**Kick-off: adjustable squat rack with barbell set**

Home lifters who train alone need somewhere to rack a barbell and something to catch it when a lift fails. They also press from a bench and do dips. We will sell a free-standing squat rack with a 30 kg set of plates, a bar and collars, 10,000 sets a year, for dry indoor use.

**Fit to the user**
- Racked bar: underside adjustable from 1,150 mm or lower to 1,450 mm or higher.
- Safety rests: from 700 mm or lower to 800 mm or higher.
- Height steps of 60 mm at most.
- Bar supports: from 750 mm apart or closer to 950 mm or wider, centre to centre, for customers' own longer bars.
- One person adjusts everything without tools; releasing a setting takes a pull of 40 N at most. Settings latch by themselves and don't rattle.

**Loads**
- A 180 kg barbell, racked or caught anywhere on the rests.
- Dips by a 120 kg user.
- With the supplied set racked at the top, a steady 100 N rearward push on the bar must not lift the feet. No floor fixings.

**Size**
- Floor depth 1,050 mm at most; rack width 850 mm at most at its narrowest.
- Stored with the loaded barbell in it, no higher than 1,300 mm.
- Rack alone 40 kg at most.
- Bar no longer than 1,900 mm.

**Interfaces**
- Bar and plates follow the common home standard: 30 mm bar, 31 mm bore. Plates total 30 kg within 5%.
- Customers bolt the rack together with two spanners.

**Our shop**
We are steel-tube fabricators with our own plastics moulding. The lathe takes pieces up to 1,000 mm long, and our heading and rolling line up to 300 mm.

---

**What the rack has to survive**

A 180 kg barbell weighs 1,766 N. It seldom sits evenly, so I let one side carry all of it. The bar also comes back with a knock; I allow 300 N rearward on one backstop. On the rests the worst place is the very end of a rail. For dips I put the whole 120 kg user, 1,177 N, on one hand.

**A rack that shrinks**

Fixed uprights with hook-on cups are the simplest way to set a height. To hold a bar at 1,450 mm they must stand at least that tall, and storage allows 1,300. So the uprights telescope. Two separate stands would give any width, but on narrow feet each falls sideways, and wide feet get in the way of a bench. I join two side frames with one low telescoping crossmember at the rear, leaving the front open.

Each frame has a runner, 1,040 mm long over its end plugs, a tall upright for the cradle post and, 295 mm in front, a short upright for the spotter. The rail on the spotter is 495 mm long, so a bar that misses the cradle's lip lands on it. End plates rise 25 mm above the rail to stop it rolling off. A tie joins the uprights, and a 45 degree brace backs the tall one.

The runner passes 420 mm behind the tall upright to carry the brace and resist the push. Rack and supplied barbell weigh about 77 kg; I count on 750 N, acting some 460 mm ahead of the runner's rear end. That resists 345 Nm, or 208 N at bar height.

An empty rack has less to hold it down. Fully raised on a plain 950 mm runner, it would lift at about 75 N on the backstops, and I want 100 N there too. Hence the longer runner, and a 1.25 kg piece of flat bar welded on the front of each. The empty rack then weighs 370 N, acting 505 mm ahead of the rear end: 187 Nm, or 106 N at the backstops' top, 1,767 mm up.

**Tubes that slide but don't rattle**

A friction clamp would have to hold 1,766 N. At a friction of 0.15 on two faces that takes 5.9 kN of squeeze, too much for a hand knob. A pin in a row of holes is positive. A loose cross-pin gets lost, so I use a captive spring pin. At 10 mm diameter it sees 1,766 / 78.5 = 22 MPa in shear, so single shear is enough.

The outer tubes are 50 x 50 x 1.5 and the inner ones 45 x 45 x 2.5, leaving 1 mm a side. Bare steel with that play over a 163 mm overlap would let a fully raised post wander about 10 mm at its top. A nylon collar at the mouth and a nylon glide on the tail fill most of the gap. The collar bears at the corners and the glide on the faces, so they pass each other and a tube lifts right out. A bar at a rail's end would press collar pads 10 mm long with up to 40 MPa, near the limit of moist nylon; at 18 mm long they see about 23 MPa.

The last play goes by screw. The pin runs in a hollow M16 barrel whose nose presses on the inner tube. The knob turns the barrel by a hexagon and slides along it to pull the pin. The user turns back one turn, pulls 12 mm, moves the tube and lets the pin snap in. A knob tightened with its pin out of a hole holds by friction only, so each barrel has a red band that its knob covers only when the pin is in. The band is sunk below the hexagon's flats, where the knob can't rub it off. The spring gives about 15 N at rest and 27 N pulled (0.95 N/mm over 16 and 28 mm). The crossmember gets a second, plain clamp screw.

Posts have 13 holes and spotters seven, at 50 mm; the crossmember has nine at 53 mm. A sight hole appears above the collar at the last setting.

**Stresses at the worst sections**

- Post at the collar, through a hole: 300 N x 884 mm / 4,560 mm³ = 58 MPa.
- Tall upright above the tie: 300 N x 1,270 mm / 4,430 mm³ = 86 MPa.
- Spotter stem, holed in both walls: 1,766 N x 232 mm / 4,340 mm³ = 94 MPa.
- Dip handle, 25 x 2 tube in S235, with the hand at the grip's outer end, its centre 112 mm from the post: 1,177 N x 112 mm / 770 mm³ = 171 MPa.

The telescopes are S355, which leaves room for a dropped bar; the runners, ties and braces are S235 with 2 mm walls.

**Making the steel**

At 10,000 sets a year, stock tube sawn and drilled in jigs, MIG welded and powder coated suits us. Closed tubes need vents. The flanges are stamped from 5 mm strip. Each takes three M10 bolts in a triangle, which keeps the frame upright; sleeves welded through the tubes stop the bolts crushing them.

The cradle is one 4 mm strip, blanked, ribbed and bent in a press, with a flared lip and a tall backstop. Both legs open upward so the punch can leave. Its rib stiffens both bends. Threaded bosses are cold formed, barrels turned, and plungers headed, rolled and hardened. Collars, glides and knobs, at 50,000 a year each, earn moulds; all open without side cores.

**A bar longer than the lathe**

The bar is 30 x 1,700 mm quenched and tempered 42CrMo4, chromed and then baked to drive out hydrogen. With 85 kg on each end and support only at mid-length, it sees 835 N x 692 mm / 2,650 mm³ = 218 MPa, against a yield of at least about 750.

It is a fall that asks for this steel. On rests 675 mm apart the same load gives 835 N x 355 mm / 2,490 mm³ = 119 MPa in the grips and bends the loaded ends down 5.7 mm. If the rack doesn't give, cold-drawn C45, with a yield of about 410, would stay bent after a fall of about 14 mm; 42CrMo4 takes about 75 mm.

The bar is too long for our lathe and rolling line, so a form wheel grinds rings 0.3 mm deep into the grips. They resist sliding better than turning. Welded shoulders stand 1,070 mm apart. This steel can crack beside a cold weld, so the bar is preheated there to about 300 °C and the weld is tempered afterwards.

The plates are blow-moulded HDPE shells filled with heavy grout: four of 5 kg and four of 2.5 kg. Coiled wire collars hold them; I estimate a 65 N squeeze to open one.

Bolts, nuts, washers, tube plugs, brass inserts, labels, the red tape for the bands and the clamp knob are bought.

**Order of assembly**

Weld and coat first, as plastics would not survive the oven. Then come plugs and grips, collars and glides, and the labels. The pull pins are built up on the bench. The crossmember halves slide together and bolt to the frames, spotters and posts drop in, and the pins and clamp screw follow. Last, the bar is racked and loaded evenly.

**Check against the brief**

- Racked bar: met, 1,041 to 1,641 mm. Rests: met, 619 to 919 mm. Steps: met, 50 mm.
- Support spacing: met, 675 to 1,099 mm. The supplied bar fits only up to 993, and there just; the two widest settings are for longer bars.
- Tool-free adjustment: met, with a pull of 27 N while the other hand takes the tube's weight off the pin. Latching and rattle: to be tested. Tolerances at their worst make the guides run tight; if a tube then binds, the liners and leaves must be thinned.
- 180 kg racked or resting on the rails: met in the tubes by the sums above; cradles, welds and nylon guides to be load tested. A bar at a rail's end presses the collar with about 23 MPa, which moist nylon bears. Dropped: to be tested; at that load a fall of more than about 75 mm may still bend the bar itself. A stem loaded at a rail's end yields sooner, at 355 / 94 = 3.8 times the resting load. This stays open: the brief must say what fall to allow for, and the rails need cushions or the stems more steel to suit.
- 120 kg dips: met in the handle; its welds to be tested. The handles are 675 mm apart at their closest, which is wide; users have to try it, and the handles must be bent inward if it doesn't suit them.
- 100 N push: met, 208 N. An empty rack at full height holds 106 N on the backstops; racking hard against it is to be tested. The 300 N knock is more than that, so how far it rocks the rack has to be worked out first, and the front weights made heavier if it could go over.
- Depth: met, 1,040 mm. Width: met, 742 mm over the bolt heads. Stored height: met, 1,181 mm over the plates.
- Rack mass: not yet shown; about 38 kg by estimate (31 kg of tube and 2.5 kg of front weights, plus fittings), but walls a tenth over size would add 3 kg. A closer wall tolerance has to be asked of the tube mill.
- Bar length: met, 1,700 mm. Standard fit: met, 30 mm bar in 31 mm bores. Plates: met, about 30.0 kg.
- Two spanners: met; every frame bolt and nut is 16 mm across flats.
- 10,000 a year: the processes suit it; line capacity is to be tested.

Some weak spots stay. At the two narrowest settings the bar tips if one end is fully loaded alone. One 5 kg plate pulls 49 N x 226 mm = 11 Nm against the bar's own 93 N x 338 mm = 31 Nm, so a label on each tall upright tells the user to centre the bar and load its ends in turn, 5 kg plates first. The width knobs sit close to the floor.

One need is missed: nothing stops a tube from being pulled right out. The telescopes need end stops that go in after the tubes, and the 1 mm between the tubes is too little for a stop to catch in. A screw through the outer tube into a long slot in the inner one may do it. The slot's place and size, and what it costs the tube in strength, have to be worked out, and the stop proved by a pull test. The model below has no end stops yet, and they must be made before release.

design.py (build123d, millimetres) builds the pieces and their assembly, and ends with product, the parts list, where each made piece names the folder of its shop programs. Part 1 of 2:

FILE: design.py
"""Adjustable squat rack with a 30 kg barbell set. x runs along the bar, y to the rear, z up."""
from math import acos, cos, degrees, radians, sin, tan

from build123d import *


# Tubes: welded precision tube to EN 10305-5, within 0.3 on size, with a seam bead in the middle of one face
TUBE, INNER, TUBE_R = 50, 45, 3
WALL, OUTER_WALL, INNER_WALL = 2, 1.5, 2.5  # of the frame, and of a telescope's two tubes, which leave 1 a side for the guides
VENT_D = 4  # lets the air out of closed tubes in welding and in the oven

# Side frames
WIDTH, DEPTH = 725, 1040  # overall, at the narrowest setting
TALL_Y, TALL_L = 615, 795
SHORT_Y, SHORT_L = 320, 495
TIE_Z = 438
BRACE_RISE = 272  # of its upper edge, at 45 degrees
WEIGHT_Y, WEIGHT_W, WEIGHT_H, WEIGHT_L = 110, 40, 20, 200  # on the runner's front, so that an empty rack holds a 100 N push too
LABEL_Z, LABEL_L, LABEL_W, LABEL_T = 650, 100, 40, 0.2  # on the tall upright's outer face
PLUG_HEAD, HANDLE_PLUG_HEAD = 5, 4
PLUG_DEEP, HANDLE_PLUG_DEEP, PLUG_GRIP = 17, 13, 0.04  # GRIP: what the bent ribs still press into the wall
FRAME_X = (WIDTH - TUBE) / 2
TIE_L = TALL_Y - SHORT_Y - TUBE

# Telescopes: each has a pull pin, a collar on the outer tube and a glide in the inner one
PIN_DROP = 53  # from the outer tube's mouth
HOLE_D, HOLE_PITCH, FIRST_HOLE = 12, 50, 109  # the row counts from the inner tube's tail
MARK_D = 5  # a sight hole in the inner tube's sides comes out of the collar at the last setting
POST_L, POST_HOLES, POST_SET = 950, 13, 9  # SET: the hole that is in use
STEM_L, STEM_HOLES, STEM_SET = 492, 7, 5  # at its lowest the rail leaves 25 for fingers
COLLAR, COLLAR_LIP, COLLAR_SKIRT = 56, 3, 18
COLLAR_SEAT = TUBE / 2 + 0.3  # room for the coat and the tube's tolerance
LINER, LINER_L, LINER_BORE, LINER_R, LINER_LEAD = 0.65, 18, 45.7, 2.5, 10  # it lies between the two tubes, at the four corners
LINER_DRAFT = 0.35  # less than elsewhere, so that the long liner doesn't pinch the tube
WINDOW_W, WINDOW_SPAN = 32, 48  # in the liner: the seam bead has room there and the glide passes, so an inner tube lifts right out
GLIDE, LEAF, LEAF_L, LEAF_AT, LEAF_W = 46.4, 0.6, 12, 11.75, 6.5  # the glide's leaves lie between the tubes, two on each face
GLIDE_HEAD, GLIDE_HEAD_W, GLIDE_LEAD = 3, 44.4, 20
KEEL, KEEL_W, KEEL_ROOT, KEEL_TIP, KEEL_WALL = 30, 14, 45.4, 20, 2.4  # a wedge under the tail, so that the pin finds no hold there
TONGUE_AT, TONGUE_T, TONGUE_W, TONGUE_L = 19.2, 2, 8, 22  # AT: its outer face, which clears the bead
LATCH_D, COLLAR_LATCH, GLIDE_LATCH = 8, 10, 18  # holes near a tube's end for the barbs
BARB_W, BARB_H, BARB_LAND, BARB_L, BARB_BACK = 4, 0.8, 1, 6, 3.1  # BACK: its catch, from the hole's centre
COLLAR_CATCH, GLIDE_CATCH = COLLAR_LATCH - BARB_BACK, GLIDE_LATCH - BARB_BACK
DRAFT = 0.6

# Cradle and dip handle
SHEET = 4
CRADLE_W, CRADLE_SEAT, CRADLE_BEND, BACK_CORNER = 50, 53, 12, 4
LIP_CORNER = 1.5  # the trim die can't reach round the lip's corners
LIP_L, LIP_LEAN, BACK_L, BACK_LEAN = 48, 22, 135, 8
RIB_H, RIB_R = 5, 4
HANDLE_D, HANDLE_DROP, HANDLE_END = 25, 17, 175  # END: from the middle of the post
HANDLE_HOLE = 25.5
GRIP_D, GRIP_L = 29, 115
GRIP_BORE = 24  # stretched over the handle

# Spotter
RAIL_L, END_PLATE_H, END_PLATE_T, END_PLATE_R = 495, 70, 3, 4

# Crossmember and its flanges
CROSS_Y, CROSS_Z = 846, 30
OUTER_CROSS_L = 590
INNER_CROSS_L, CROSS_HOLES, CROSS_PITCH = 583, 9, 53
CLAMP_DROP = 121  # the clamp screw bears between two holes, and clear of the tail at the widest setting
FLANGE_T, FLANGE_R = 5, 6
FLANGE_FRONT, FLANGE_REAR, FLANGE_FOOT, FLANGE_TOP = 780, 916, 2, 140
BOLT_D, BOLT_L, BOLT_HOLE, BOLT_SPAN, BRACE_BOLT_Z = 10, 75, 11, 96, 103  # ISO 4017 M10, with ISO 10511 lock nuts
WASHER_T = 2
SLEEVE_D, SLEEVE_WALL, SLEEVE_HOLE = 16, 2.5, 16.2  # each bolt clamps through a sleeve that is welded in and dressed flush
BRACE_Y = TALL_Y + TUBE / 2  # the corner that the brace spans
SIN45 = sin(radians(45))
BRACE_MID = BRACE_RISE - TUBE / 2 / SIN45  # its centre line's rise and run
RUNNER_BOLTS = [(CROSS_Y + side * BOLT_SPAN / 2, TUBE / 2) for side in (-1, 1)]
BRACE_BOLT = (BRACE_Y + BRACE_MID - (BRACE_BOLT_Z - TUBE), BRACE_BOLT_Z)
BOLTS = [*RUNNER_BOLTS, BRACE_BOLT]
CROSS_END = FRAME_X - TUBE / 2 - FLANGE_T
CROSS_LAST = INNER_CROSS_L - (2 * CROSS_END - OUTER_CROSS_L) - PIN_DROP  # the hole that is in use

# Pull pin; heights count outward from the outer tube's face
BOSS_D, BOSS_FOOT, BOSS_NECK, BOSS_H, BOSS_EDGE, BOSS_HOLE = 26, 10, 22, 17, 0.5, 17
STUD_L = 25  # the clamp screw has the barrel's thread, and so a tip wide enough not to dent the tube
BARREL_D, BARREL_PITCH = 16, 1.5  # M16 x 1.5
NOSE, NOSE_D, NOSE_L = -(TUBE - INNER) / 2, 14, 2  # the nose bears on the inner tube
THREAD_END, RELIEF_D, HEX_START, HEX_AF, BARREL_END = BOSS_H, 13.6, 29, 17, 35
TAPE_START, TAPE_SEAT, TAPE_T = 20, 16.2, 0.3  # a red band up to the hexagon, sunk below its flats; the knob covers it only when the pin is in
BARREL_BORE, BARREL_FLOOR, BARREL_HOLE = 10.2, 32.5, 6.2
PIN_D, PIN_SHOULDER, PIN_END, PIN_STROKE = 10, 5, 42, 12
PIN_TIP = NOSE - PIN_STROKE  # the pin still spans the inner tube's wall with the barrel five turns back
PIN_STEP_D, PIN_STEM_D, PIN_LEAD = 7.4, 6, 0.5
PIN_THREAD, PIN_PITCH, PIN_KEY, PIN_KEY_DEEP = 5, 0.8, 4, 3  # M5; a hexagon key in the tip tightens it into the knob
SPRING_D, SPRING_WIRE, SPRING_COILS, SPRING_FREE = 9.8, 0.9, 10, 43.5  # 15 N at rest, 27 N pulled
KNOB_D, KNOB_START, KNOB_END, KNOB_HEAD, KNOB_HUB = 36, 19, 48, 3.5, 25
KNOB_RIBS, KNOB_RIB_D, KNOB_RIB_W, KNOB_RIB_START = 6, 34, 4, 21
SOCKET_AF, KNOB_POST = 17.2, 13
KNOB_FLOOR = KNOB_END - KNOB_HEAD
INSERT_D, INSERT_L, INSERT_DEEP = 7, 9.5, 8  # a blind, knurled M5 brass insert, moulded in
SAG = (HOLE_D - PIN_D) / 2  # a post hangs on its pin by the top of the hole

# Barbell
BAR_D, BAR_L, BAR_CHAMFER, BAR_INSIDE = 30, 1700, 1.5, 1070
BAR_SHIFT = -24
KNURL_FROM, KNURL_RINGS, KNURL_PITCH = 235, 80, 2.5
KNURL_DEEP, KNURL_FLANK, KNURL_ROOT = 0.3, 0.6, 0.8
SHOULDER_D, SHOULDER_T, SHOULDER_R, SHOULDER_EDGE, SHOULDER_BORE = 44, 4, 2, 0.5, 30.1
PLATE_BORE = 31  # for standard 30 mm bars
LARGE = dict(d=250, t=48, hub=95, band=168)  # 5 kg; a sunk band runs from hub to band
SMALL = dict(d=200, t=40, hub=82, band=138)  # 2.5 kg
PLATE_EDGE, PLATE_CROWN, BORE_EDGE, BORE_DRAFT, BAND_DEEP, BAND_SLOPE = 7, 1.5, 3, 1, 1.5, 0.8
SHELL, CORE_SHRINK = 2, 0.1  # the cement shrinks a little as it sets
NECK_D, FILL_HEAD = 28, 1.5
FILL_DEEP, FILL_PLAY = 5, 0.1
WIRE_D, COIL_PITCH, COIL_TURNS, ARM_CROSS = 3.5, 4, 3, 50  # each arm leaves the coil ARM_CROSS degrees off their middle
COIL_BORE, COIL_FREE_BORE = 29.95, 29.1  # as it grips, and off the bar; about 65 N open it, and the handles meet before it takes a set
ARM_ROOT, ARM_BEND, ARM_L, ARM_LEAN, WIRE_R = 22, 27, 28, 35, 7
ARM_RETURN = 14
PADDLE_L, PADDLE_WALL = 28, 1.8
PADDLE_BARB, PADDLE_CATCH = 0.8, 3  # it snaps behind the wire's end; CATCH: from the mouth
CLIP_TURN = 38  # of the arms, from straight down toward the rear

BASE = (Align.CENTER, Align.CENTER, Align.MIN)
TOP = (Align.CENTER, Align.CENTER, Align.MAX)


def square_tube(size, wall, length, plane=Plane.XY):
    with BuildPart() as tube:
        with BuildSketch(plane):
            RectangleRounded(size, size, TUBE_R)
            RectangleRounded(size - 2 * wall, size - 2 * wall, TUBE_R - wall, mode=Mode.SUBTRACT)
        extrude(amount=length)
    return tube.part


def outer_tube(length, rear_holes):
    """Its mouth is at z = 0; rear_holes are (distance from the mouth, diameter)."""
    with BuildPart() as tube:
        add(square_tube(TUBE, OUTER_WALL, -length))
        with BuildSketch(Plane.XZ):
            for drop, d in rear_holes:
                with Locations((0, -drop)):
                    Circle(d / 2)
        extrude(amount=-TUBE, mode=Mode.SUBTRACT)
        with Locations(Plane.YZ.shift_origin((0, 0, -COLLAR_LATCH))):
            Hole(LATCH_D / 2)
    return tube.part


def mark_height(holes):
    return min(holes) + PIN_DROP + COLLAR_LIP + MARK_D


def inner_tube(length, holes, both_walls=False):
    """Its tail is at z = 0; holes are the heights of the row, which faces +y."""
    with BuildPart() as tube:
        add(square_tube(INNER, INNER_WALL, length))
        with BuildSketch(Plane.XZ):
            with Locations([(0, z) for z in holes]):
                Circle(HOLE_D / 2)
        extrude(amount=-INNER, both=both_walls, mode=Mode.SUBTRACT)
        for z, d in ((GLIDE_LATCH, LATCH_D), (mark_height(holes), MARK_D)):
            with Locations(Plane.YZ.shift_origin((0, 0, z))):
                Hole(d / 2)
    return tube.part


POST_ROW = [FIRST_HOLE + k * HOLE_PITCH for k in range(POST_HOLES)]
STEM_ROW = POST_ROW[:STEM_HOLES]
CROSS_ROW = [CROSS_LAST - k * CROSS_PITCH for k in range(CROSS_HOLES)]
PIN_HOLE = (PIN_DROP, BOSS_HOLE)
CLAMP_HOLE = (CLAMP_DROP, BOSS_HOLE)


def make_runner():
    with BuildPart() as runner:
        add(square_tube(TUBE, WALL, -(DEPTH - 2 * PLUG_HEAD), Plane.XZ.offset(-PLUG_HEAD)))
        with Locations(Plane.YZ):
            with Locations([(y, 0) for y, _ in RUNNER_BOLTS]):
                Hole(SLEEVE_HOLE / 2)
    return runner.part


def make_front_weight():
    with BuildPart() as weight:
        Box(WEIGHT_W, WEIGHT_L, WEIGHT_H, align=BASE)
        chamfer(weight.faces().sort_by(Axis.Z)[-1].edges(), 1)
    return weight.part


def make_loading_label():
    """It tells the user to centre the bar and load its ends in turn, 5 kg plates first."""
    with BuildPart() as label:
        with BuildSketch():
            RectangleRounded(LABEL_L, LABEL_W, 3)
        extrude(amount=LABEL_T)
    return label.part


def make_tall_upright():
    return outer_tube(TALL_L, [PIN_HOLE])


def make_short_upright():
    return outer_tube(SHORT_L, [PIN_HOLE])


def make_outer_crossmember():
    return outer_tube(OUTER_CROSS_L, [PIN_HOLE, CLAMP_HOLE])


def vented_tube(size, wall, length):
    with BuildPart() as tube:
        add(square_tube(size, wall, length, Plane.XZ.offset(-length / 2)))
        Cylinder(VENT_D / 2, size, align=TOP, mode=Mode.SUBTRACT)
    return tube.part


def make_tie():
    return vented_tube(TUBE, WALL, TIE_L)


def make_rail():
    return vented_tube(INNER, INNER_WALL, RAIL_L)


BRACE_L = BRACE_MID / SIN45  # along its centre line
BRACE_HOLE = BRACE_L / 2 - (BRACE_BOLT_Z - TUBE) / SIN45


def make_brace():
    with BuildPart() as brace:
        add(vented_tube(TUBE, WALL, BRACE_L + 2 * TUBE), rotation=(0, 180, 0))
        for end in (-1, 1):
            split(bisect_by=Plane((0, end * BRACE_L / 2, 0), z_dir=(0, -end, 1)))
        with Locations(Plane.YZ.shift_origin((0, BRACE_HOLE, 0))):
            Hole(SLEEVE_HOLE / 2)
    return brace.part


def make_bolt_sleeve():
    with BuildPart() as sleeve:
        Cylinder(SLEEVE_D / 2, TUBE, align=TOP)
        Hole(SLEEVE_D / 2 - SLEEVE_WALL)
    return sleeve.part


def make_post():
    with BuildPart() as post:
        add(inner_tube(POST_L, POST_ROW))
        with BuildSketch(Plane.XZ):
            with Locations((0, POST_L - HANDLE_DROP)):
                Circle(HANDLE_HOLE / 2)
        extrude(amount=-INNER, mode=Mode.SUBTRACT)
    return post.part


def make_stem():
    """The spotter goes in either way round, so its row runs through both walls"""
    return inner_tube(STEM_L, STEM_ROW, both_walls=True)


def make_inner_crossmember():
    return inner_tube(INNER_CROSS_L, CROSS_ROW)


HANDLE_L = HANDLE_END + INNER / 2 - INNER_WALL  # it runs through to the front wall, and its top is welded there before the cradle goes on


def make_handle():
    with BuildPart() as handle:
        with BuildSketch():
            Circle(HANDLE_D / 2)
            Circle(HANDLE_D / 2 - WALL, mode=Mode.SUBTRACT)
        extrude(amount=-HANDLE_L)
    return handle.part


def make_grip():
    with BuildPart() as grip:
        with BuildSketch():
            Circle(GRIP_D / 2)
            Circle(GRIP_BORE / 2, mode=Mode.SUBTRACT)
        extrude(amount=-GRIP_L)
    return grip.part


def ribbed_strip(width, lip, back):
    """The cradle's section, swept from the lip over the seat and up the backstop."""
    slope = acos(1 - RIB_H / (2 * RIB_R + SHEET))
    shoulder = (2 * RIB_R + SHEET) * sin(slope)
    front, rear = radians(LIP_LEAN), radians(BACK_LEAN)
    tip = (-CRADLE_SEAT / 2 - lip * sin(front), lip * cos(front))
    top = (CRADLE_SEAT / 2 + back * sin(rear), back * cos(rear))
    with BuildPart() as strip:
        with BuildLine(Plane.YZ) as path:
            FilletPolyline(tip, (-CRADLE_SEAT / 2, 0), (CRADLE_SEAT / 2, 0), top, radius=CRADLE_BEND)
        with BuildSketch(Plane((0, *tip), x_dir=(1, 0, 0), z_dir=(0, -sin(front), cos(front)))):
            with BuildLine():
                for rise, root_r, crest_r in ((0, RIB_R + SHEET, RIB_R), (SHEET, RIB_R, RIB_R + SHEET)):
                    flat = Line((-width / 2, rise), (-shoulder, rise))
                    root = JernArc(flat @ 1, (1, 0), root_r, degrees(slope))
                    crest = JernArc(root @ 1, root % 1, crest_r, -2 * degrees(slope))
                    mirror([flat, root], Plane.YZ)
                for side in (-1, 1):
                    Line((side * width / 2, 0), (side * width / 2, SHEET))
            make_face()
        sweep(path=path.wire())
    return strip.part


LIP_TOP = LIP_L * cos(radians(LIP_LEAN)) + SHEET * sin(radians(LIP_LEAN))
BACK_TOP = BACK_L * cos(radians(BACK_LEAN)) + SHEET * sin(radians(BACK_LEAN))


def make_cradle():
    with BuildPart() as cradle:
        add(ribbed_strip(CRADLE_W, LIP_L, BACK_L))
        for top, corner, reach in ((LIP_TOP, LIP_CORNER, CRADLE_SEAT), (BACK_TOP, BACK_CORNER, -CRADLE_SEAT)):
            with BuildSketch(Plane.XZ):
                Rectangle(CRADLE_W, 2 * top)
                RectangleRounded(CRADLE_W, 2 * top, corner, mode=Mode.SUBTRACT)
            extrude(amount=reach, mode=Mode.SUBTRACT)
    return cradle.part


def make_end_plate():
    with BuildPart() as plate:
        with BuildSketch():
            RectangleRounded(INNER, END_PLATE_H, END_PLATE_R, align=(Align.CENTER, Align.MIN))
        extrude(amount=END_PLATE_T)
    return plate.part


FLANGE_OUTLINE = [(FLANGE_FRONT, FLANGE_FOOT), (FLANGE_REAR, FLANGE_FOOT), (FLANGE_REAR, TUBE),
                  (FLANGE_REAR - (FLANGE_TOP - TUBE), FLANGE_TOP), (FLANGE_FRONT, FLANGE_TOP)]  # its slanted edge follows the brace


def make_flange():
    """Its origin is the crossmember's centre."""
    with BuildPart() as flange:
        with BuildSketch() as outline:
            with Locations((-CROSS_Y, -CROSS_Z)):
                Polygon(*FLANGE_OUTLINE, align=None)
                fillet(outline.vertices(), FLANGE_R)
                with Locations(BOLTS):
                    Circle(BOLT_HOLE / 2, mode=Mode.SUBTRACT)
        extrude(amount=FLANGE_T)
    return flange.part


def make_pin_boss():
    with BuildPart() as boss:
        Cylinder(BOSS_D / 2, BOSS_FOOT, align=BASE)
        Cylinder(BOSS_NECK / 2, BOSS_H, align=BASE)
        rims = boss.edges().filter_by(GeomType.CIRCLE)
        chamfer([*rims.group_by(SortBy.RADIUS)[-1], rims.sort_by(Axis.Z)[-1]], BOSS_EDGE)
        Hole(BARREL_D / 2)
    return boss.part


def barb_notches(inside, outside, catch):
    """Two notches that run from the barbs' catches out past z = 0; the mould forms the catches through them."""
    with BuildPart() as notches:
        with BuildSketch(Plane.XY.offset(catch)):
            with GridLocations(inside + outside, 0, 2, 1):
                Rectangle(outside - inside, BARB_W + 0.4)
        extrude(amount=-2 * catch, taper=-1)
    return notches.part


def collar_notches():
    return barb_notches(INNER / 2 - 1, COLLAR_SEAT + 0.2, -COLLAR_CATCH)


def glide_notches():
    return barb_notches(TONGUE_AT - 0.2, TUBE / 2 - 1, GLIDE_CATCH)


def collar_bore():
    """The way of the inner tube. The liner leans in by its draft, and gives to a tube that is on the large side."""
    with BuildPart() as bore:
        with BuildSketch():
            RectangleRounded(LINER_BORE, LINER_BORE, TUBE_R)
        extrude(amount=-LINER_L, taper=LINER_DRAFT)
        with BuildSketch():
            RectangleRounded(LINER_BORE, LINER_BORE, TUBE_R)
        extrude(amount=COLLAR_LIP, taper=-LINER_LEAD)
    return bore.part


def collar_windows():
    with BuildPart() as windows:
        with BuildSketch(Plane.XY.offset(COLLAR_LIP)):
            with PolarLocations(0, 2, angular_range=180):
                Rectangle(WINDOW_SPAN, WINDOW_W)
        extrude(amount=-COLLAR_LIP - LINER_L, taper=-DRAFT)
    return windows.part


def make_mouth_collar():
    """A cap over the outer tube's mouth (z = 0), with a liner that reaches into it."""
    with BuildPart() as collar:
        with BuildSketch(Plane.XY.offset(-COLLAR_SKIRT)):
            RectangleRounded(COLLAR, COLLAR, TUBE_R + 2)
        extrude(amount=COLLAR_SKIRT + COLLAR_LIP, taper=DRAFT)
        fillet(collar.faces().sort_by(Axis.Z)[-1].edges(), 2)
        with BuildSketch():
            RectangleRounded(2 * COLLAR_SEAT, 2 * COLLAR_SEAT, TUBE_R)
        extrude(amount=-COLLAR_SKIRT, taper=-DRAFT, mode=Mode.SUBTRACT)
        with BuildSketch():
            RectangleRounded(LINER_BORE + 2 * LINER, LINER_BORE + 2 * LINER, LINER_R)
        extrude(amount=-LINER_L, taper=LINER_DRAFT)
        add([collar_bore(), collar_windows()], mode=Mode.SUBTRACT)
        with BuildSketch(Plane.XZ):
            tip, root = TUBE / 2 - BARB_H, COLLAR_SEAT + BARB_H
            barb = Polygon((tip, -COLLAR_CATCH), (tip, -COLLAR_CATCH - BARB_LAND), (root, -COLLAR_CATCH - BARB_L), (root, -COLLAR_CATCH), align=None)
            mirror(barb, Plane.YZ)
        extrude(amount=BARB_W / 2, both=True)
        add(collar_notches(), mode=Mode.SUBTRACT)
    return collar.part


def glide_block(width):
    """The glide's leaves lean out by their draft, and give to a bore that is on the small side."""
    with BuildPart() as block:
        with BuildSketch():
            RectangleRounded(width, width, TUBE_R)
        extrude(amount=LEAF_L, taper=-DRAFT)
    return block.part


def leaf_strips(length, height, taper):
    """Four crossing strips, whose ends are the glide's eight leaves."""
    with BuildPart() as strips:
        with BuildSketch():
            with PolarLocations(LEAF_AT, 4):
                Rectangle(LEAF_W, length)
        extrude(amount=height, taper=taper)
    return strips.part


def keel(inset=0):
    """Its flanks press the pin back, so a tube that is let go past its last hole sinks until that hole catches."""
    with BuildPart() as wedge:
        for z, width, length in ((0, KEEL_W, KEEL_ROOT), (inset - KEEL, KEEL_W - 1, KEEL_TIP + inset)):
            with BuildSketch(Plane.XY.offset(z)):
                RectangleRounded(width - 2 * inset, length - 2 * inset, 1.2)
        loft()
    return wedge.part

def make_tail_glide():
    """A shoe on the inner tube's tail (z = 0); its leaves run in the outer tube, and two tongues snap into the inner one"""
    with BuildPart() as glide:
        add(glide_block(GLIDE))
        add(glide_block(GLIDE - 2 * LEAF), mode=Mode.SUBTRACT)
        add(leaf_strips(TUBE, LEAF_L, DRAFT), mode=Mode.INTERSECT)
        add(leaf_strips(GLIDE, -GLIDE_HEAD, GLIDE_LEAD))
        with BuildSketch():
            RectangleRounded(GLIDE_HEAD_W, GLIDE_HEAD_W, TUBE_R)
        extrude(amount=-GLIDE_HEAD, taper=GLIDE_LEAD)
        add(keel())
        add(keel(KEEL_WALL), mode=Mode.SUBTRACT)
        with BuildSketch():
            with GridLocations(2 * TONGUE_AT - TONGUE_T, 0, 2, 1):
                Rectangle(TONGUE_T, TONGUE_W)
        extrude(amount=TONGUE_L, taper=DRAFT)
        with BuildSketch(Plane.XZ):
            tip, root = INNER / 2 - INNER_WALL + BARB_H, TONGUE_AT - BARB_H
            barb = Polygon((root, GLIDE_CATCH), (tip, GLIDE_CATCH), (tip, GLIDE_CATCH + BARB_LAND), (root, GLIDE_CATCH + BARB_L), align=None)
            mirror(barb, Plane.YZ)
        extrude(amount=BARB_W / 2, both=True)
        add(glide_notches(), mode=Mode.SUBTRACT)
    return glide.part


def make_barrel():
    """A hollow screw: the knob turns it by the hexagon, and its nose clamps the inner tube."""
    r, lead = BARREL_D / 2, (BARREL_D - NOSE_D) / 2
    with BuildPart() as barrel:
        with BuildSketch(Plane.XZ):
            Polygon((0, NOSE), (NOSE_D / 2, NOSE), (NOSE_D / 2, NOSE + NOSE_L), (r, NOSE + NOSE_L + lead), (r, THREAD_END),
                    (RELIEF_D / 2, THREAD_END), (RELIEF_D / 2, TAPE_START), (TAPE_SEAT / 2, TAPE_START), (TAPE_SEAT / 2, HEX_START),
                    (0, HEX_START), align=None)
        revolve(axis=Axis.Z)
        with BuildSketch(Plane.XY.offset(HEX_START)):
            RegularPolygon(HEX_AF / 2, 6, major_radius=False)
        extrude(amount=BARREL_END - HEX_START)
        with Locations(Plane.XY.offset(NOSE)):
            Cylinder(BARREL_BORE / 2, BARREL_FLOOR - NOSE, align=BASE, mode=Mode.SUBTRACT)
        Hole(BARREL_HOLE / 2)
    return barrel.part


def make_pin_band():
    """Red tape round the barrel"""
    with BuildPart() as band:
        with BuildSketch(Plane.XY.offset(TAPE_START)):
            Circle(TAPE_SEAT / 2 + TAPE_T)
            Circle(TAPE_SEAT / 2, mode=Mode.SUBTRACT)
        extrude(amount=HEX_START - TAPE_START)
    return band.part


PIN_STEP = BARREL_FLOOR - PIN_STROKE  # the step meets the barrel's floor at the end of the pull

def make_plunger():
    with BuildPart() as plunger:
        with BuildSketch(Plane.XZ):
            Polygon((0, PIN_TIP), (PIN_D / 2 - PIN_LEAD, PIN_TIP), (PIN_D / 2, PIN_TIP + PIN_LEAD), (PIN_D / 2, PIN_SHOULDER),
                    (PIN_STEP_D / 2, PIN_SHOULDER), (PIN_STEP_D / 2, PIN_STEP), (PIN_STEM_D / 2, PIN_STEP), (PIN_STEM_D / 2, BARREL_END),
                    (PIN_THREAD / 2, BARREL_END), (PIN_THREAD / 2, PIN_END), (0, PIN_END), align=None)
        revolve(axis=Axis.Z)
        with BuildSketch(Plane.XY.offset(PIN_TIP)):
            RegularPolygon(PIN_KEY / 2, 6, major_radius=False)
        extrude(amount=PIN_KEY_DEEP, mode=Mode.SUBTRACT)
    return plunger.part


def make_pin_spring():
    with BuildPart() as spring:
        Cylinder(SPRING_D / 2, BARREL_FLOOR - PIN_SHOULDER, align=BASE)
        Hole(SPRING_D / 2 - SPRING_WIRE)
    return spring.part


def make_pull_knob():
    under_head = Plane.XY.offset(KNOB_FLOOR)
    with BuildPart() as knob:
        with BuildSketch(under_head):
            Circle(KNOB_D / 2)
        extrude(amount=KNOB_HEAD, taper=1)
        fillet(knob.edges().sort_by(Axis.Z)[-1], 2)
        with BuildSketch(under_head):
            Circle(KNOB_HUB / 2)
        extrude(amount=KNOB_START - KNOB_FLOOR, taper=1)
        with BuildPart(mode=Mode.PRIVATE) as rib:
            with BuildSketch(under_head):
                SlotOverall(KNOB_RIB_D, KNOB_RIB_W)
            extrude(amount=KNOB_RIB_START - KNOB_FLOOR, taper=1)
            fillet(rib.faces().sort_by(Axis.Z)[0].edges(), 1.2)
        with PolarLocations(0, KNOB_RIBS // 2, angular_range=180):
            add(rib.part)
        # The socket slides on the barrel's hexagon; the post in it takes the insert and seats on the barrel
        with BuildSketch(under_head):
            RegularPolygon(SOCKET_AF / 2, 6, major_radius=False)
        extrude(amount=KNOB_START - KNOB_FLOOR, taper=-DRAFT, mode=Mode.SUBTRACT)
        with BuildSketch(under_head):
            Circle(KNOB_POST / 2)
        extrude(amount=BARREL_END - KNOB_FLOOR, taper=1)
        with Locations((0, 0, BARREL_END)):
            Cylinder(INSERT_D / 2, INSERT_L, align=BASE, mode=Mode.SUBTRACT)
    return knob.part


def knurl_profile():
    """(r, z) along one grip of the bar."""
    r, flank = BAR_D / 2, KNURL_FLANK
    ring = [(r, 0), (r - KNURL_DEEP, flank), (r - KNURL_DEEP, flank + KNURL_ROOT), (r, 2 * flank + KNURL_ROOT)]
    return [(radius, KNURL_FROM + k * KNURL_PITCH + z) for k in range(KNURL_RINGS) for radius, z in ring]


def make_bar():
    r, end = BAR_D / 2, BAR_L / 2
    half = [*knurl_profile(), (r, end - BAR_CHAMFER), (r - BAR_CHAMFER, end), (0, end)]
    with BuildPart() as bar:
        with BuildSketch(Plane.XZ):
            Polygon(*[(radius, -z) for radius, z in reversed(half)], *half, align=None)
        revolve(axis=Axis.Z)
    return bar.part


def make_bar_shoulder():
    """The plates bear on z = 0."""
    with BuildPart() as shoulder:
        Cylinder(SHOULDER_D / 2, SHOULDER_T, align=TOP)
        fillet(shoulder.edges().sort_by(Axis.Z)[0], SHOULDER_R)
        chamfer(shoulder.edges().sort_by(Axis.Z)[-1], SHOULDER_EDGE)
        Hole(SHOULDER_BORE / 2)
    return shoulder.part


def plate_body(d, t, hub, band, inset=0):
    """A plate's solid form about z, set in by inset, with its filling neck toward +x."""
    face, bore = t / 2, PLATE_BORE / 2
    with BuildPart() as body:
        with BuildSketch(Plane.XZ) as section:
            with BuildLine():
                side = Polyline((bore, 0), (bore + face * tan(radians(BORE_DRAFT)), face), (hub / 2, face), (hub / 2 + BAND_SLOPE, face - BAND_DEEP),
                                (band / 2 - BAND_SLOPE, face - BAND_DEEP), (band / 2, face), (d / 2 - PLATE_CROWN, face), (d / 2, 0))
                mirror(side, Plane.XZ)
            make_face()
            for end, radius in ((0, BORE_EDGE), (-1, PLATE_EDGE)):
                fillet(section.vertices().filter_by(lambda v: abs(v.Y) > 1).group_by(Axis.X)[end], radius)
            if inset:
                offset(amount=-inset)
        revolve(axis=Axis.Z)
        with BuildSketch(Plane.YZ.offset(d / 2)):
            Circle(NECK_D / 2 - inset)
        extrude(amount=-2 * FILL_DEEP)
        if inset:  # the wall turns into the neck
            with Locations(Plane.YZ.offset(d / 2 - PLATE_CROWN)):
                Cone(NECK_D / 2, NECK_D / 2 - inset, inset, align=TOP)
    return body.part


def plate_shell(size):
    with BuildPart() as shell:
        add(plate_body(**size))
        add(plate_body(**size, inset=SHELL), mode=Mode.SUBTRACT)
    return shell.part


def plate_core(size):
    """Cement with a heavy aggregate, which is poured through the neck and sets in the shell"""
    with BuildPart() as core:
        add(plate_body(**size, inset=SHELL + CORE_SHRINK))
        with Locations(Plane.YZ.offset(size["d"] / 2)):
            Cylinder(NECK_D / 2 - SHELL, FILL_DEEP, align=TOP, mode=Mode.SUBTRACT)
    return core.part


def make_large_plate():
    return plate_shell(LARGE)


def make_small_plate():
    return plate_shell(SMALL)


def make_large_core():
    return plate_core(LARGE)


def make_small_core():
    return plate_core(SMALL)


def make_fill_plug():
    """Its head is welded on the neck's rim at z = 0."""
    with BuildPart() as plug:
        with BuildSketch():
            Circle(NECK_D / 2)
        extrude(amount=FILL_HEAD, taper=1)
        fillet(plug.edges().sort_by(Axis.Z)[-1], 0.7)
        with BuildSketch():
            Circle(NECK_D / 2 - SHELL - FILL_PLAY)
        extrude(amount=-FILL_DEEP, taper=3)
        with BuildSketch():
            Circle(NECK_D / 2 - SHELL - FILL_HEAD)
        extrude(amount=-FILL_DEEP, taper=-3, mode=Mode.SUBTRACT)
        fillet(plug.faces().filter_by(Plane.XY).group_by(Axis.Z)[1].sort_by(SortBy.AREA)[-1].edges(), 0.7)
    return plug.part


COIL_R = (COIL_BORE + WIRE_D) / 2
COIL_ANGLE = 360 * COIL_TURNS + 180 + 2 * ARM_CROSS
COIL_H = COIL_PITCH * COIL_ANGLE / 360


def clip_coil():
    return Helix(COIL_PITCH, COIL_H, COIL_R, center=(0, 0, WIRE_D / 2), mode=Mode.PRIVATE).rotate(Axis.Z, -ARM_CROSS)


def clip_arm(end):
    """The arm at the coil's plate end (0) or outer end (1): root, bend, lever, loop and return."""
    coil, way = clip_coil(), 2 * end - 1
    heading = Vector((coil % end).X, (coil % end).Y).normalized() * way
    aside = heading.cross(Vector(0, 0, way))
    if end == 0:  # this arm leans away from the plate
        aside = aside.rotate(Axis((0, 0, 0), heading), ARM_LEAN)
    with BuildLine(mode=Mode.PRIVATE):
        root = Line(coil @ end, coil @ end + heading * ARM_ROOT)
        turn = radians(ARM_BEND)
        bend = TangentArc(root @ 1, root @ 1 + (heading * sin(turn) + aside * (1 - cos(turn))) * WIRE_R, tangent=heading)
        lever = Line(bend @ 1, bend @ 1 + (bend % 1) * ARM_L)
        across = (Vector(0, 0, 1) - (lever % 1) * (lever % 1).Z).normalized()
        loop = TangentArc(lever @ 1, lever @ 1 + across * 2 * WIRE_R, tangent=lever % 1)
        back = Line(loop @ 1, loop @ 1 - (lever % 1) * ARM_RETURN)
    return [root, bend, lever, loop, back]


def make_spring_collar():
    """The plate's face is z = 0. The arms cross, so squeezing them opens the coil."""
    with BuildPart() as collar:
        path = Wire([*clip_arm(0), *clip_coil().edges(), *clip_arm(1)])
        with BuildSketch(path ^ 0):
            Circle(WIRE_D / 2)
        sweep(path=path)
    return collar.part


def paddle_seat(end):
    loop = clip_arm(end)[3]
    return Plane(loop @ 0.5 + (loop % 0) * WIRE_D / 2, x_dir=loop @ 1 - loop @ 0, z_dir=loop % 0).location


def make_collar_handle():
    """A soft sheath pushed over an arm's loop, whose tip is at z = 0."""
    width, mouth = 2 * WIRE_R + WIRE_D, Plane.XY.offset(PADDLE_WALL - PADDLE_L)
    with BuildPart() as handle:
        with BuildSketch(mouth):
            RectangleRounded(width + 2 * PADDLE_WALL, WIRE_D + 2 * PADDLE_WALL, 3)
        extrude(amount=PADDLE_L, taper=DRAFT)
        fillet(handle.faces().sort_by(Axis.Z)[-1].edges(), 2)
        with BuildSketch(mouth):
            SlotOverall(width, WIRE_D)
        extrude(amount=PADDLE_L - PADDLE_WALL, taper=DRAFT, mode=Mode.SUBTRACT)
        with BuildSketch(Plane.XZ):
            with Locations((width / 2, PADDLE_WALL - PADDLE_L)):
                Polygon((0, 0), (0, PADDLE_CATCH), (-PADDLE_BARB, PADDLE_CATCH), align=None)
        extrude(amount=WIRE_D / 2, both=True)
    return handle.part


def tube_plug(size, corner, head, deep):
    """A bought ribbed plug in a square or round tube, whose end is z = 0."""
    ribs = [(WALL - PLUG_GRIP, -deep * k / 4.6, 0.9, Mode.ADD) for k in range(1, 5)]
    with BuildPart() as plug:
        for inset, z, height, mode in [(0, 0, head, Mode.ADD), (WALL + 1.2, 0, -deep, Mode.ADD), *ribs, (WALL + 2.8, 0, -deep, Mode.SUBTRACT)]:
            with BuildSketch(Plane.XY.offset(z)):
                if corner:
                    RectangleRounded(size - 2 * inset, size - 2 * inset, max(corner - inset, 0.5))
                else:
                    Circle(size / 2 - inset)
            extrude(amount=height, mode=mode)
        fillet(plug.faces().sort_by(Axis.Z)[-1].edges(), 1.6)
    return plug.part


def make_runner_plug():
    return tube_plug(TUBE, TUBE_R, PLUG_HEAD, PLUG_DEEP)


def make_handle_plug():
    return tube_plug(HANDLE_D, None, HANDLE_PLUG_HEAD, HANDLE_PLUG_DEEP)


def hexagon(height):
    """The chamfered 16 mm hexagon of an M10 bolt or nut."""
    with BuildPart() as head:
        Cylinder(9.25, height, align=BASE)
        chamfer(head.edges().filter_by(GeomType.CIRCLE), 1)
        with BuildSketch():
            RegularPolygon(8, 6, major_radius=False)
        extrude(amount=height, mode=Mode.INTERSECT)
    return head.part


def make_bolt():
    with BuildPart() as bolt:
        Cylinder(BOLT_D / 2, BOLT_L, align=TOP)
        chamfer(bolt.edges().sort_by(Axis.Z)[0], 0.6)
        add(hexagon(6.4))
    return bolt.part


def make_nut():
    with BuildPart() as nut:
        add(hexagon(8.4))
        with Locations((0, 0, 8.4)):
            Cylinder(7.5, 3, align=BASE)
        fillet(nut.edges().sort_by(Axis.Z)[-1], 1.1)
        Hole(BOLT_D / 2)
    return nut.part


def make_washer():
    with BuildPart() as washer:
        Cylinder(10, WASHER_T, align=BASE)
        Hole(5.25)
    return washer.part


def make_knob_insert():
    with BuildPart() as insert:
        Cylinder(INSERT_D / 2, INSERT_L, align=TOP)
        Hole(PIN_THREAD / 2, INSERT_DEEP)
    return insert.part


def make_clamp_knob():
    """A bought tension knob for gym equipment"""
    with BuildPart() as knob:
        with BuildSketch(Plane.XY.offset(17)) as star:
            Circle(25)
            with PolarLocations(28, 7):
                Circle(7.5, mode=Mode.SUBTRACT)
            fillet(star.vertices(), 3)
        extrude(amount=17)
        with Locations((0, 0, -11)):
            Sphere(45, mode=Mode.INTERSECT)
        Cylinder(12, 17, align=BASE)
        Cylinder(5.5, 19, align=BASE, mode=Mode.SUBTRACT)
    return knob.part


def make_clamp_stud():
    with BuildPart() as stud:
        Cylinder(5.5, 19, align=BASE)
        Cylinder(BARREL_D / 2, STUD_L, align=TOP)
        chamfer(stud.edges().sort_by(Axis.Z)[0], 0.9)
    return stud.part


if __name__ == "__main__":
    SIDES = (-1, 1)  # copy 1 is on the left, copy 2 on the right
    frames = [Pos(side * FRAME_X, 0, 0) for side in SIDES]
    to_rear, to_front = Rot(-90, 0, 0), Rot(90, 0, 0)
    outward = [Rot(0, side * 90, 0) for side in SIDES]

    # The five telescopes in turn: two posts, two spotters, the crossmember
    mouths = [*[f * Pos(0, TALL_Y, TUBE + TALL_L) for f in frames],
              *[f * Pos(0, SHORT_Y, TUBE + SHORT_L) * Rot(0, 0, 180) for f in frames],
              Pos(CROSS_END - OUTER_CROSS_L, CROSS_Y, CROSS_Z) * outward[0]]
    in_use = [POST_ROW[POST_SET] + SAG] * 2 + [STEM_ROW[STEM_SET] + SAG] * 2 + [CROSS_LAST]
    tails = [mouth * Pos(0, 0, -PIN_DROP - hole) for mouth, hole in zip(mouths, in_use)]
    pins = [mouth * Pos(0, TUBE / 2, -PIN_DROP) * to_rear for mouth in mouths]
    clamp = mouths[4] * Pos(0, TUBE / 2, -CLAMP_DROP) * to_rear
    post_tops = [tail * Pos(0, 0, POST_L) for tail in tails[:2]]
    handle_ends = [top * Pos(0, HANDLE_END, -HANDLE_DROP) * to_rear for top in post_tops]
    rails = [tail * Pos(0, 0, STEM_L + INNER / 2) for tail in tails[2:4]]
    heads = [Pos(side * WIDTH / 2, y, z) * out for side, out in zip(SIDES, outward) for y, z in BOLTS]
    nuts = [head * Pos(0, 0, -TUBE - FLANGE_T) * Rot(180, 0, 0) for head in heads]

    bar = Pos(BAR_SHIFT, TALL_Y, post_tops[0].position.Z + SHEET + RIB_H + BAR_D / 2)
    sleeves = [bar * out * Rot(0, 0, 90 - side * 90) * Pos(0, 0, BAR_INSIDE / 2 + SHOULDER_T) for side, out in zip(SIDES, outward)]  # x points down
    hang = (PLATE_BORE - BAR_D) / 2
    large = [s * Pos(hang, 0, (k + 0.5) * LARGE["t"]) for s in sleeves for k in range(2)]
    small = [s * Pos(hang, 0, 2 * LARGE["t"] + (k + 0.5) * SMALL["t"]) for s in sleeves for k in range(2)]
    necks = [p * Pos(size["d"] / 2, 0, 0) * Rot(0, 90, 0) for plates, size in ((large, LARGE), (small, SMALL)) for p in plates]
    clips = [s * Pos(0, 0, 2 * (LARGE["t"] + SMALL["t"])) * Rot(0, 0, 90 + side * CLIP_TURN) for side, s in zip(SIDES, sleeves)]

    def copies(make, places):
        piece = make()
        return [place * piece for place in places]

    assembly = Compound(children=[
        *copies(make_runner, [f * Pos(0, 0, TUBE / 2) for f in frames]),  # Runner
        *copies(make_front_weight, [f * Pos(0, WEIGHT_Y, TUBE) for f in frames]),  # Front weight
        *copies(make_loading_label, [Pos(side * WIDTH / 2, TALL_Y, LABEL_Z) * out for side, out in zip(SIDES, outward)]),  # Loading label
        *copies(make_tall_upright, mouths[:2]),  # Tall upright
        *copies(make_short_upright, mouths[2:4]),  # Short upright
        *copies(make_tie, [f * Pos(0, (TALL_Y + SHORT_Y) / 2, TIE_Z) for f in frames]),  # Tie
        *copies(make_brace, [f * Pos(0, BRACE_Y + BRACE_MID / 2, TUBE + BRACE_MID / 2) * Rot(-45, 0, 0) for f in frames]),  # Brace
        *copies(make_runner_plug, [f * Pos(0, y, TUBE / 2) * way for f in frames for y, way in ((PLUG_HEAD, to_front), (DEPTH - PLUG_HEAD, to_rear))]),  # Runner plug
        mouths[4] * make_outer_crossmember(),  # Outer crossmember-1
        tails[4] * make_inner_crossmember(),  # Inner crossmember-1
        *copies(make_flange, [Pos(x, CROSS_Y, CROSS_Z) * Plane.YZ.location for x in (-CROSS_END - FLANGE_T, CROSS_END)]),  # Flange
        *copies(make_bolt_sleeve, heads),  # Bolt sleeve
        *copies(make_bolt, [head * Pos(0, 0, WASHER_T) for head in heads]),  # Bolt
        *copies(make_washer, heads + nuts),  # Washer
        *copies(make_nut, [nut * Pos(0, 0, WASHER_T) for nut in nuts]),  # Nut
        *copies(make_post, tails[:2]),  # Post
        *copies(make_cradle, post_tops),  # Cradle
        *copies(make_handle, handle_ends),  # Handle
        *copies(make_grip, handle_ends),  # Grip
        *copies(make_handle_plug, handle_ends),  # Handle plug
        *copies(make_stem, tails[2:4]),  # Stem
        *copies(make_rail, rails),  # Rail
        *copies(make_end_plate, [r * Rot(0, 0, turn) * Pos(0, -RAIL_L / 2, -INNER / 2) * to_front for r in rails for turn in (0, 180)]),  # End plate
        *copies(make_mouth_collar, mouths),  # Mouth collar
        *copies(make_tail_glide, tails),  # Tail glide
        *copies(make_pin_boss, [*pins, clamp]),  # Pin boss
        *copies(make_barrel, pins),  # Barrel
        *copies(make_pin_band, pins),  # Pin band
        *copies(make_plunger, pins),  # Plunger
        *copies(make_pin_spring, [pin * Pos(0, 0, PIN_SHOULDER) for pin in pins]),  # Pin spring
        *copies(make_pull_knob, pins),  # Pull knob
        *copies(make_knob_insert, [pin * Pos(0, 0, BARREL_END) * Rot(180, 0, 0) for pin in pins]),  # Knob insert
        clamp * Pos(0, 0, NOSE + STUD_L) * make_clamp_knob(),  # Clamp knob-1
        clamp * Pos(0, 0, NOSE + STUD_L) * make_clamp_stud(),  # Clamp stud-1
        bar * outward[1] * make_bar(),  # Bar-1
        *copies(make_bar_shoulder, sleeves),  # Bar shoulder
        *copies(make_large_plate, large),  # Large plate
        *copies(make_large_core, large),  # Large core
        *copies(make_small_plate, small),  # Small plate
        *copies(make_small_core, small),  # Small core
        *copies(make_fill_plug, necks),  # Fill plug
        *copies(make_spring_collar, clips),  # Spring collar
        *copies(make_collar_handle, [clip * paddle_seat(end) for clip in clips for end in (0, 1)]),  # Collar handle
    ])

    def made(name, material, finish, **more):
        return {name: {"folder": name.lower().replace(" ", "_"), "material": material, "finish": finish, **more}}

    def thread(male, d, pitch, start, end):
        return [{"male": male, "d": d, "pitch": pitch, "from": [0, 0, start], "to": [0, 0, end]}]

    def named(name, *numbers):
        return [f"{name}-{n}" for n in numbers]

    def put(what, way, travel):
        return {"put": what, "from": list(way), "travel": travel}

    def group(name, *steps):
        return {"group": name, "steps": list(steps)}

    def axis(place):
        return list(Plane(place).z_dir)

    def point(place, z=0):
        return list((place * Pos(0, 0, z)).position)

    STEEL, STRONG_STEEL, POWDER, PLASTIC = "mild steel S235", "structural steel S355", "black paint", "black plastic"
    CLAMP_KNOB = f"tension knob 50, M{BARREL_D} x {BARREL_PITCH} stud {STUD_L} long"  # head and stud are one bought unit
    GROUT = "cement grout with iron-ore sand, 2.4 kg a litre, poured"
    pieces = {}
    for name in ("Runner", "Front weight", "Tie", "Brace", "Bolt sleeve", "Handle", "End plate"):
        pieces |= made(name, STEEL, POWDER)
    for name in ("Tall upright", "Short upright", "Outer crossmember", "Post", "Stem", "Rail", "Inner crossmember", "Flange", "Cradle"):
        pieces |= made(name, STRONG_STEEL, POWDER)
    pieces |= {
        **made("Pin boss", "cold-heading steel C10C", POWDER, threads=thread(False, BARREL_D, BARREL_PITCH, 0, BOSS_H)),
        **made("Barrel", "free-cutting steel 11SMnPb30", "zinc steel", threads=thread(True, BARREL_D, BARREL_PITCH, NOSE + NOSE_L, THREAD_END)),
        **made("Plunger", "bolt steel 23MnB4", "zinc steel", threads=thread(True, PIN_THREAD, PIN_PITCH, BARREL_END + PIN_PITCH, PIN_END)),
        **made("Pin spring", "spring steel", "blackened steel"),
        **made("Pull knob", "PA6", PLASTIC),
        **made("Mouth collar", "PA6", "#2b2b2d plastic"),
        **made("Tail glide", "PA6", PLASTIC),
        **made("Grip", "TPE", "black rubber"),
        **made("Bar", "steel 42CrMo4", "chrome"),  # quenched and tempered
        **made("Bar shoulder", STEEL, "chrome"),
        **made("Large plate", "HDPE", PLASTIC),
        **made("Small plate", "HDPE", PLASTIC),
        **made("Fill plug", "HDPE", PLASTIC),
        **made("Spring collar", "spring steel", "chrome"),
        **made("Collar handle", "TPE", PLASTIC),
        "Large core": {"bought": f"{GROUT}, for a 5 kg plate", "material": "cement grout", "finish": "grey", "grams": 4700},
        "Small core": {"bought": f"{GROUT}, for a 2.5 kg plate", "material": "cement grout", "finish": "grey", "grams": 2380},
        "Bolt": {"bought": f"ISO4017 M{BOLT_D}x{BOLT_L}"},
        "Washer": {"bought": f"ISO7089 M{BOLT_D}"},
        "Nut": {"bought": f"ISO10511 M{BOLT_D}"},
        "Knob insert": {"bought": f"blind mould-in insert M{PIN_THREAD}, knurled, {INSERT_D} x {INSERT_L}", "material": "brass", "finish": "brass", "grams": 2,
                        "threads": thread(False, PIN_THREAD, PIN_PITCH, -1.5 * PIN_PITCH, -INSERT_DEEP)},
        "Runner plug": {"bought": "tube end plug or cap, plug for tube 50 x 50 x 1-2.5", "material": "polyethylene", "finish": PLASTIC, "grams": 14},
        "Handle plug": {"bought": "tube end plug or cap, plug for tube dia. 25 x 1-2.5", "material": "polyethylene", "finish": PLASTIC, "grams": 3},
        "Loading label": {"bought": f"printed self-adhesive label, {LABEL_L} x {LABEL_W}", "material": "PVC", "finish": "white plastic", "grams": 1},
        "Pin band": {"bought": f"self-adhesive tape, red, {HEX_START - TAPE_START} wide, wound {TAPE_T} thick", "material": "PVC", "finish": "red plastic", "grams": 0.2},
        "Clamp knob": {"bought": CLAMP_KNOB, "material": "pa6, glass-filled", "finish": PLASTIC, "grams": 34},
        "Clamp stud": {"bought": CLAMP_KNOB, "material": "zinc steel", "finish": "zinc steel", "grams": 53, "threads": thread(True, BARREL_D, BARREL_PITCH, 0, -STUD_L)},
    }

    UP, DOWN, REAR, FRONT = (0, 0, 1), (0, 0, -1), (0, 1, 0), (0, -1, 0)
    LIFT = 600  # takes the bar clear of the highest setting
    OFF_BAR = 320
    TELESCOPES = ["left post", "right post", "left spotter", "right spotter", "left frame"]
    HOSTS = ["left frame", "right frame", "left frame", "right frame", "right frame"]
    OUTERS = [*named("Tall upright", 1, 2), *named("Short upright", 1, 2), "Outer crossmember-1"]
    INNERS = [*named("Post", 1, 2), *named("Stem", 1, 2), "Inner crossmember-1"]
    FLOORS = [*named("Runner", 1, 2, 1, 2), "Flange-2"]
    ROWS = [POST_ROW, POST_ROW, STEM_ROW, STEM_ROW, CROSS_ROW]
    bodies, joins, joints, stops, springs, order = {"right frame": []}, [], [], [], [], []

    def join(kind, first, *others):
        joins.extend([first, other, kind] for other in others)

    # Weldments: MIG fillet welds in jigs, powder coated before any plastic goes on
    for n, side in enumerate(SIDES, 1):
        runner, tall, short, tie, brace, post, cradle, handle, grip, cap, stem, rail = (f"{name}-{n}" for name in (
            "Runner", "Tall upright", "Short upright", "Tie", "Brace", "Post", "Cradle", "Handle", "Grip", "Handle plug", "Stem", "Rail"))
        plugs, ends = named("Runner plug", 2 * n - 1, 2 * n), named("End plate", 2 * n - 1, 2 * n)
        bosses, collars = named("Pin boss", n, n + 2), named("Mouth collar", n, n + 2)
        spacers = named("Bolt sleeve", 3 * n - 2, 3 * n - 1, 3 * n)
        weight, label = f"Front weight-{n}", f"Loading label-{n}"
        join("weld", runner, tall, short, brace, weight, *spacers[:2])
        join("glue", tall, label)
        join("weld", brace, spacers[2])
        join("weld", tall, tie, brace, bosses[0])
        join("weld", short, tie, bosses[1])
        join("weld", post, handle, cradle)
        join("weld", rail, stem, *ends)
        join("press", runner, *plugs)
        join("press", handle, grip, cap)
        bodies[HOSTS[n - 1]] = [runner, tall, short, tie, brace, weight, label, *spacers, *plugs, *bosses, *collars, f"Flange-{n}",
                                *(f"{name}-{k}" for k in range(3 * n - 2, 3 * n + 1) for name in ("Bolt", "Washer", "Nut")),
                                *named("Washer", 3 * n + 4, 3 * n + 5, 3 * n + 6)]
        bodies[TELESCOPES[n - 1]] = [post, cradle, handle, grip, cap, f"Tail glide-{n}"]
        bodies[TELESCOPES[n + 1]] = [stem, rail, *ends, f"Tail glide-{n + 2}"]
        order += [
            group(f"frame {n}", {"put": [runner]}, put([tall, short, weight], UP, 50), put([tie], (side, 0, 0), 80), put([brace], (side, 0, 0), 80),
                  put(spacers, (side, 0, 0), 70), put(bosses[:1], REAR, 30), put(bosses[1:], FRONT, 30),
                  put(plugs[:1], FRONT, 40), put(plugs[1:], REAR, 40), put(collars, UP, 40), put([label], (side, 0, 0), 40)),
            group(f"post {n}", {"put": [post]}, put([handle], REAR, 80), put([cradle], UP, 30), put([grip], REAR, 140), put([cap], REAR, 30),
                  put([f"Tail glide-{n}"], DOWN, 40)),
            group(f"spotter {n}", {"put": [rail]}, put(ends[:1], REAR, 30), put(ends[1:], FRONT, 30), put([stem], DOWN, 30), put([f"Tail glide-{n + 2}"], DOWN, 40))]
    join("weld", "Inner crossmember-1", "Flange-1")
    join("weld", "Outer crossmember-1", "Flange-2", "Pin boss-5", "Pin boss-6")
    bodies["left frame"] += ["Inner crossmember-1", "Tail glide-5"]
    order += [
        group("inner half", {"put": ["Inner crossmember-1"]}, put(["Flange-1"], (-1, 0, 0), 30), put(["Tail glide-5"], (1, 0, 0), 40)),
        group("outer half", {"put": ["Outer crossmember-1"]}, put(["Flange-2"], (1, 0, 0), 30), put(["Pin boss-5", "Pin boss-6"], REAR, 30),
              put(["Mouth collar-5"], (-1, 0, 0), 40)),
        {"put": ["@outer half"]}, put(["@inner half"], (-1, 0, 0), INNER_CROSS_L + KEEL)]
    for n, side in enumerate(SIDES, 1):
        three, out, inward = range(3 * n - 2, 3 * n + 1), (side, 0, 0), (-side, 0, 0)
        order += [put([f"@frame {n}"], out, 100), put(named("Washer", *three), out, 20), put(named("Bolt", *three), out, 90),
                  put(named("Washer", *(k + 6 for k in three)), inward, 20), put(named("Nut", *three), inward, 20),
                  put([f"@spotter {n}"], UP, STEM_L + KEEL), put([f"@post {n}"], UP, POST_L + KEEL)]

    # Each telescope is freed by turning its knob back one turn and pulling it.
    # Past its last hole a tube shows its sight hole, latches nowhere, and pulls right out.
    bodies["clamp"] = ["Clamp knob-1", "Clamp stud-1"]
    joints.append({"name": "clamp", "type": "screw", "on": "right frame", "moves": "clamp", "at": point(clamp), "axis": axis(clamp),
                   "pitch": BARREL_PITCH, "range": [0, 14 * 360], "comes_out": True, "holds_by": ["Clamp stud-1", "Inner crossmember-1"]})
    for k, (name, host, pin, mouth) in enumerate(zip(TELESCOPES, HOSTS, pins, mouths)):
        barrel, band, plunger, spring, knob, insert, glide = (f"{piece}-{k + 1}" for piece in (
            "Barrel", "Pin band", "Plunger", "Pin spring", "Pull knob", "Knob insert", "Tail glide"))
        loosen, pull = f"{name} loosen", f"{name} pull"
        join("snap", OUTERS[k], f"Mouth collar-{k + 1}")
        join("snap", INNERS[k], glide)
        join("glue", barrel, band)
        join("overmould", knob, insert)
        join("glue", plunger, insert)  # the M5 thread is tightened against its shoulder, with threadlocker
        bodies[f"{name} barrel"], bodies[f"{name} pin"] = [barrel, band, spring], [plunger, knob, insert]
        lowest = TUBE + KEEL - tails[k].position.Z if k < 4 else tails[k].position.X + KEEL - CROSS_END
        joints += [
            {"name": loosen, "type": "screw", "on": host, "moves": f"{name} barrel", "at": point(pin), "axis": axis(pin), "pitch": BARREL_PITCH,
             "range": [0, 12 * 360], "comes_out": True, "holds_by": [barrel, INNERS[k]]},
            {"name": pull, "type": "slide", "on": f"{name} barrel", "moves": f"{name} pin", "at": point(pin), "axis": axis(pin), "range": [0, PIN_STROKE]},
            {"name": name, "type": "slide", "on": host, "moves": name, "at": point(mouth), "axis": axis(mouth), "comes_out": True,
             "range": [lowest, in_use[k] - min(ROWS[k])], "holds_by": [plunger, INNERS[k]],
             "after": {"lift": LIFT, loosen: 360, pull: PIN_STROKE, **({"clamp": 360} if k == 4 else {})}}]
        stops += [{"joint": loosen, "at": 0, "between": [barrel, INNERS[k]]}, {"joint": pull, "at": 0, "between": [knob, barrel]},
                  {"joint": pull, "at": PIN_STROKE, "between": [plunger, barrel]}, {"joint": name, "at": lowest, "between": [glide, FLOORS[k]]}]
        springs.append({"copy": spring, "from": [f"{name} pin", point(pin, PIN_SHOULDER)], "to": [f"{name} barrel", point(pin, BARREL_FLOOR)]})
        inward = [-v for v in axis(pin)]
        order += [group(f"knob {k + 1}", {"put": [insert]}, put([knob], axis(pin), 40)),
                  group(f"pull pin {k + 1}", {"put": [barrel]}, put([band], inward, 40), put([spring], inward, 40), put([plunger], inward, 70), put([f"@knob {k + 1}"], axis(pin), 40)),
                  put([f"@pull pin {k + 1}"], axis(pin), 40)]
    order.append(put(bodies["clamp"], REAR, 40))

    bodies["barbell"] = ["Bar-1", *named("Bar shoulder", 1, 2)]
    join("weld", "Bar-1", *named("Bar shoulder", 1, 2))
    joints.append({"name": "lift", "type": "slide", "on": "right frame", "moves": "barbell", "at": point(bar), "axis": UP, "range": [0, LIFT],
                   "lifts_off": True, "holds_by": "hand"})
    stops.append({"joint": "lift", "at": 0, "between": ["Bar-1", "Cradle-2"]})
    order += [group("bar", {"put": ["Bar-1"]}, *(put([f"Bar shoulder-{n}"], (side, 0, 0), 340) for n, side in enumerate(SIDES, 1))), put(["@bar"], UP, 200)]
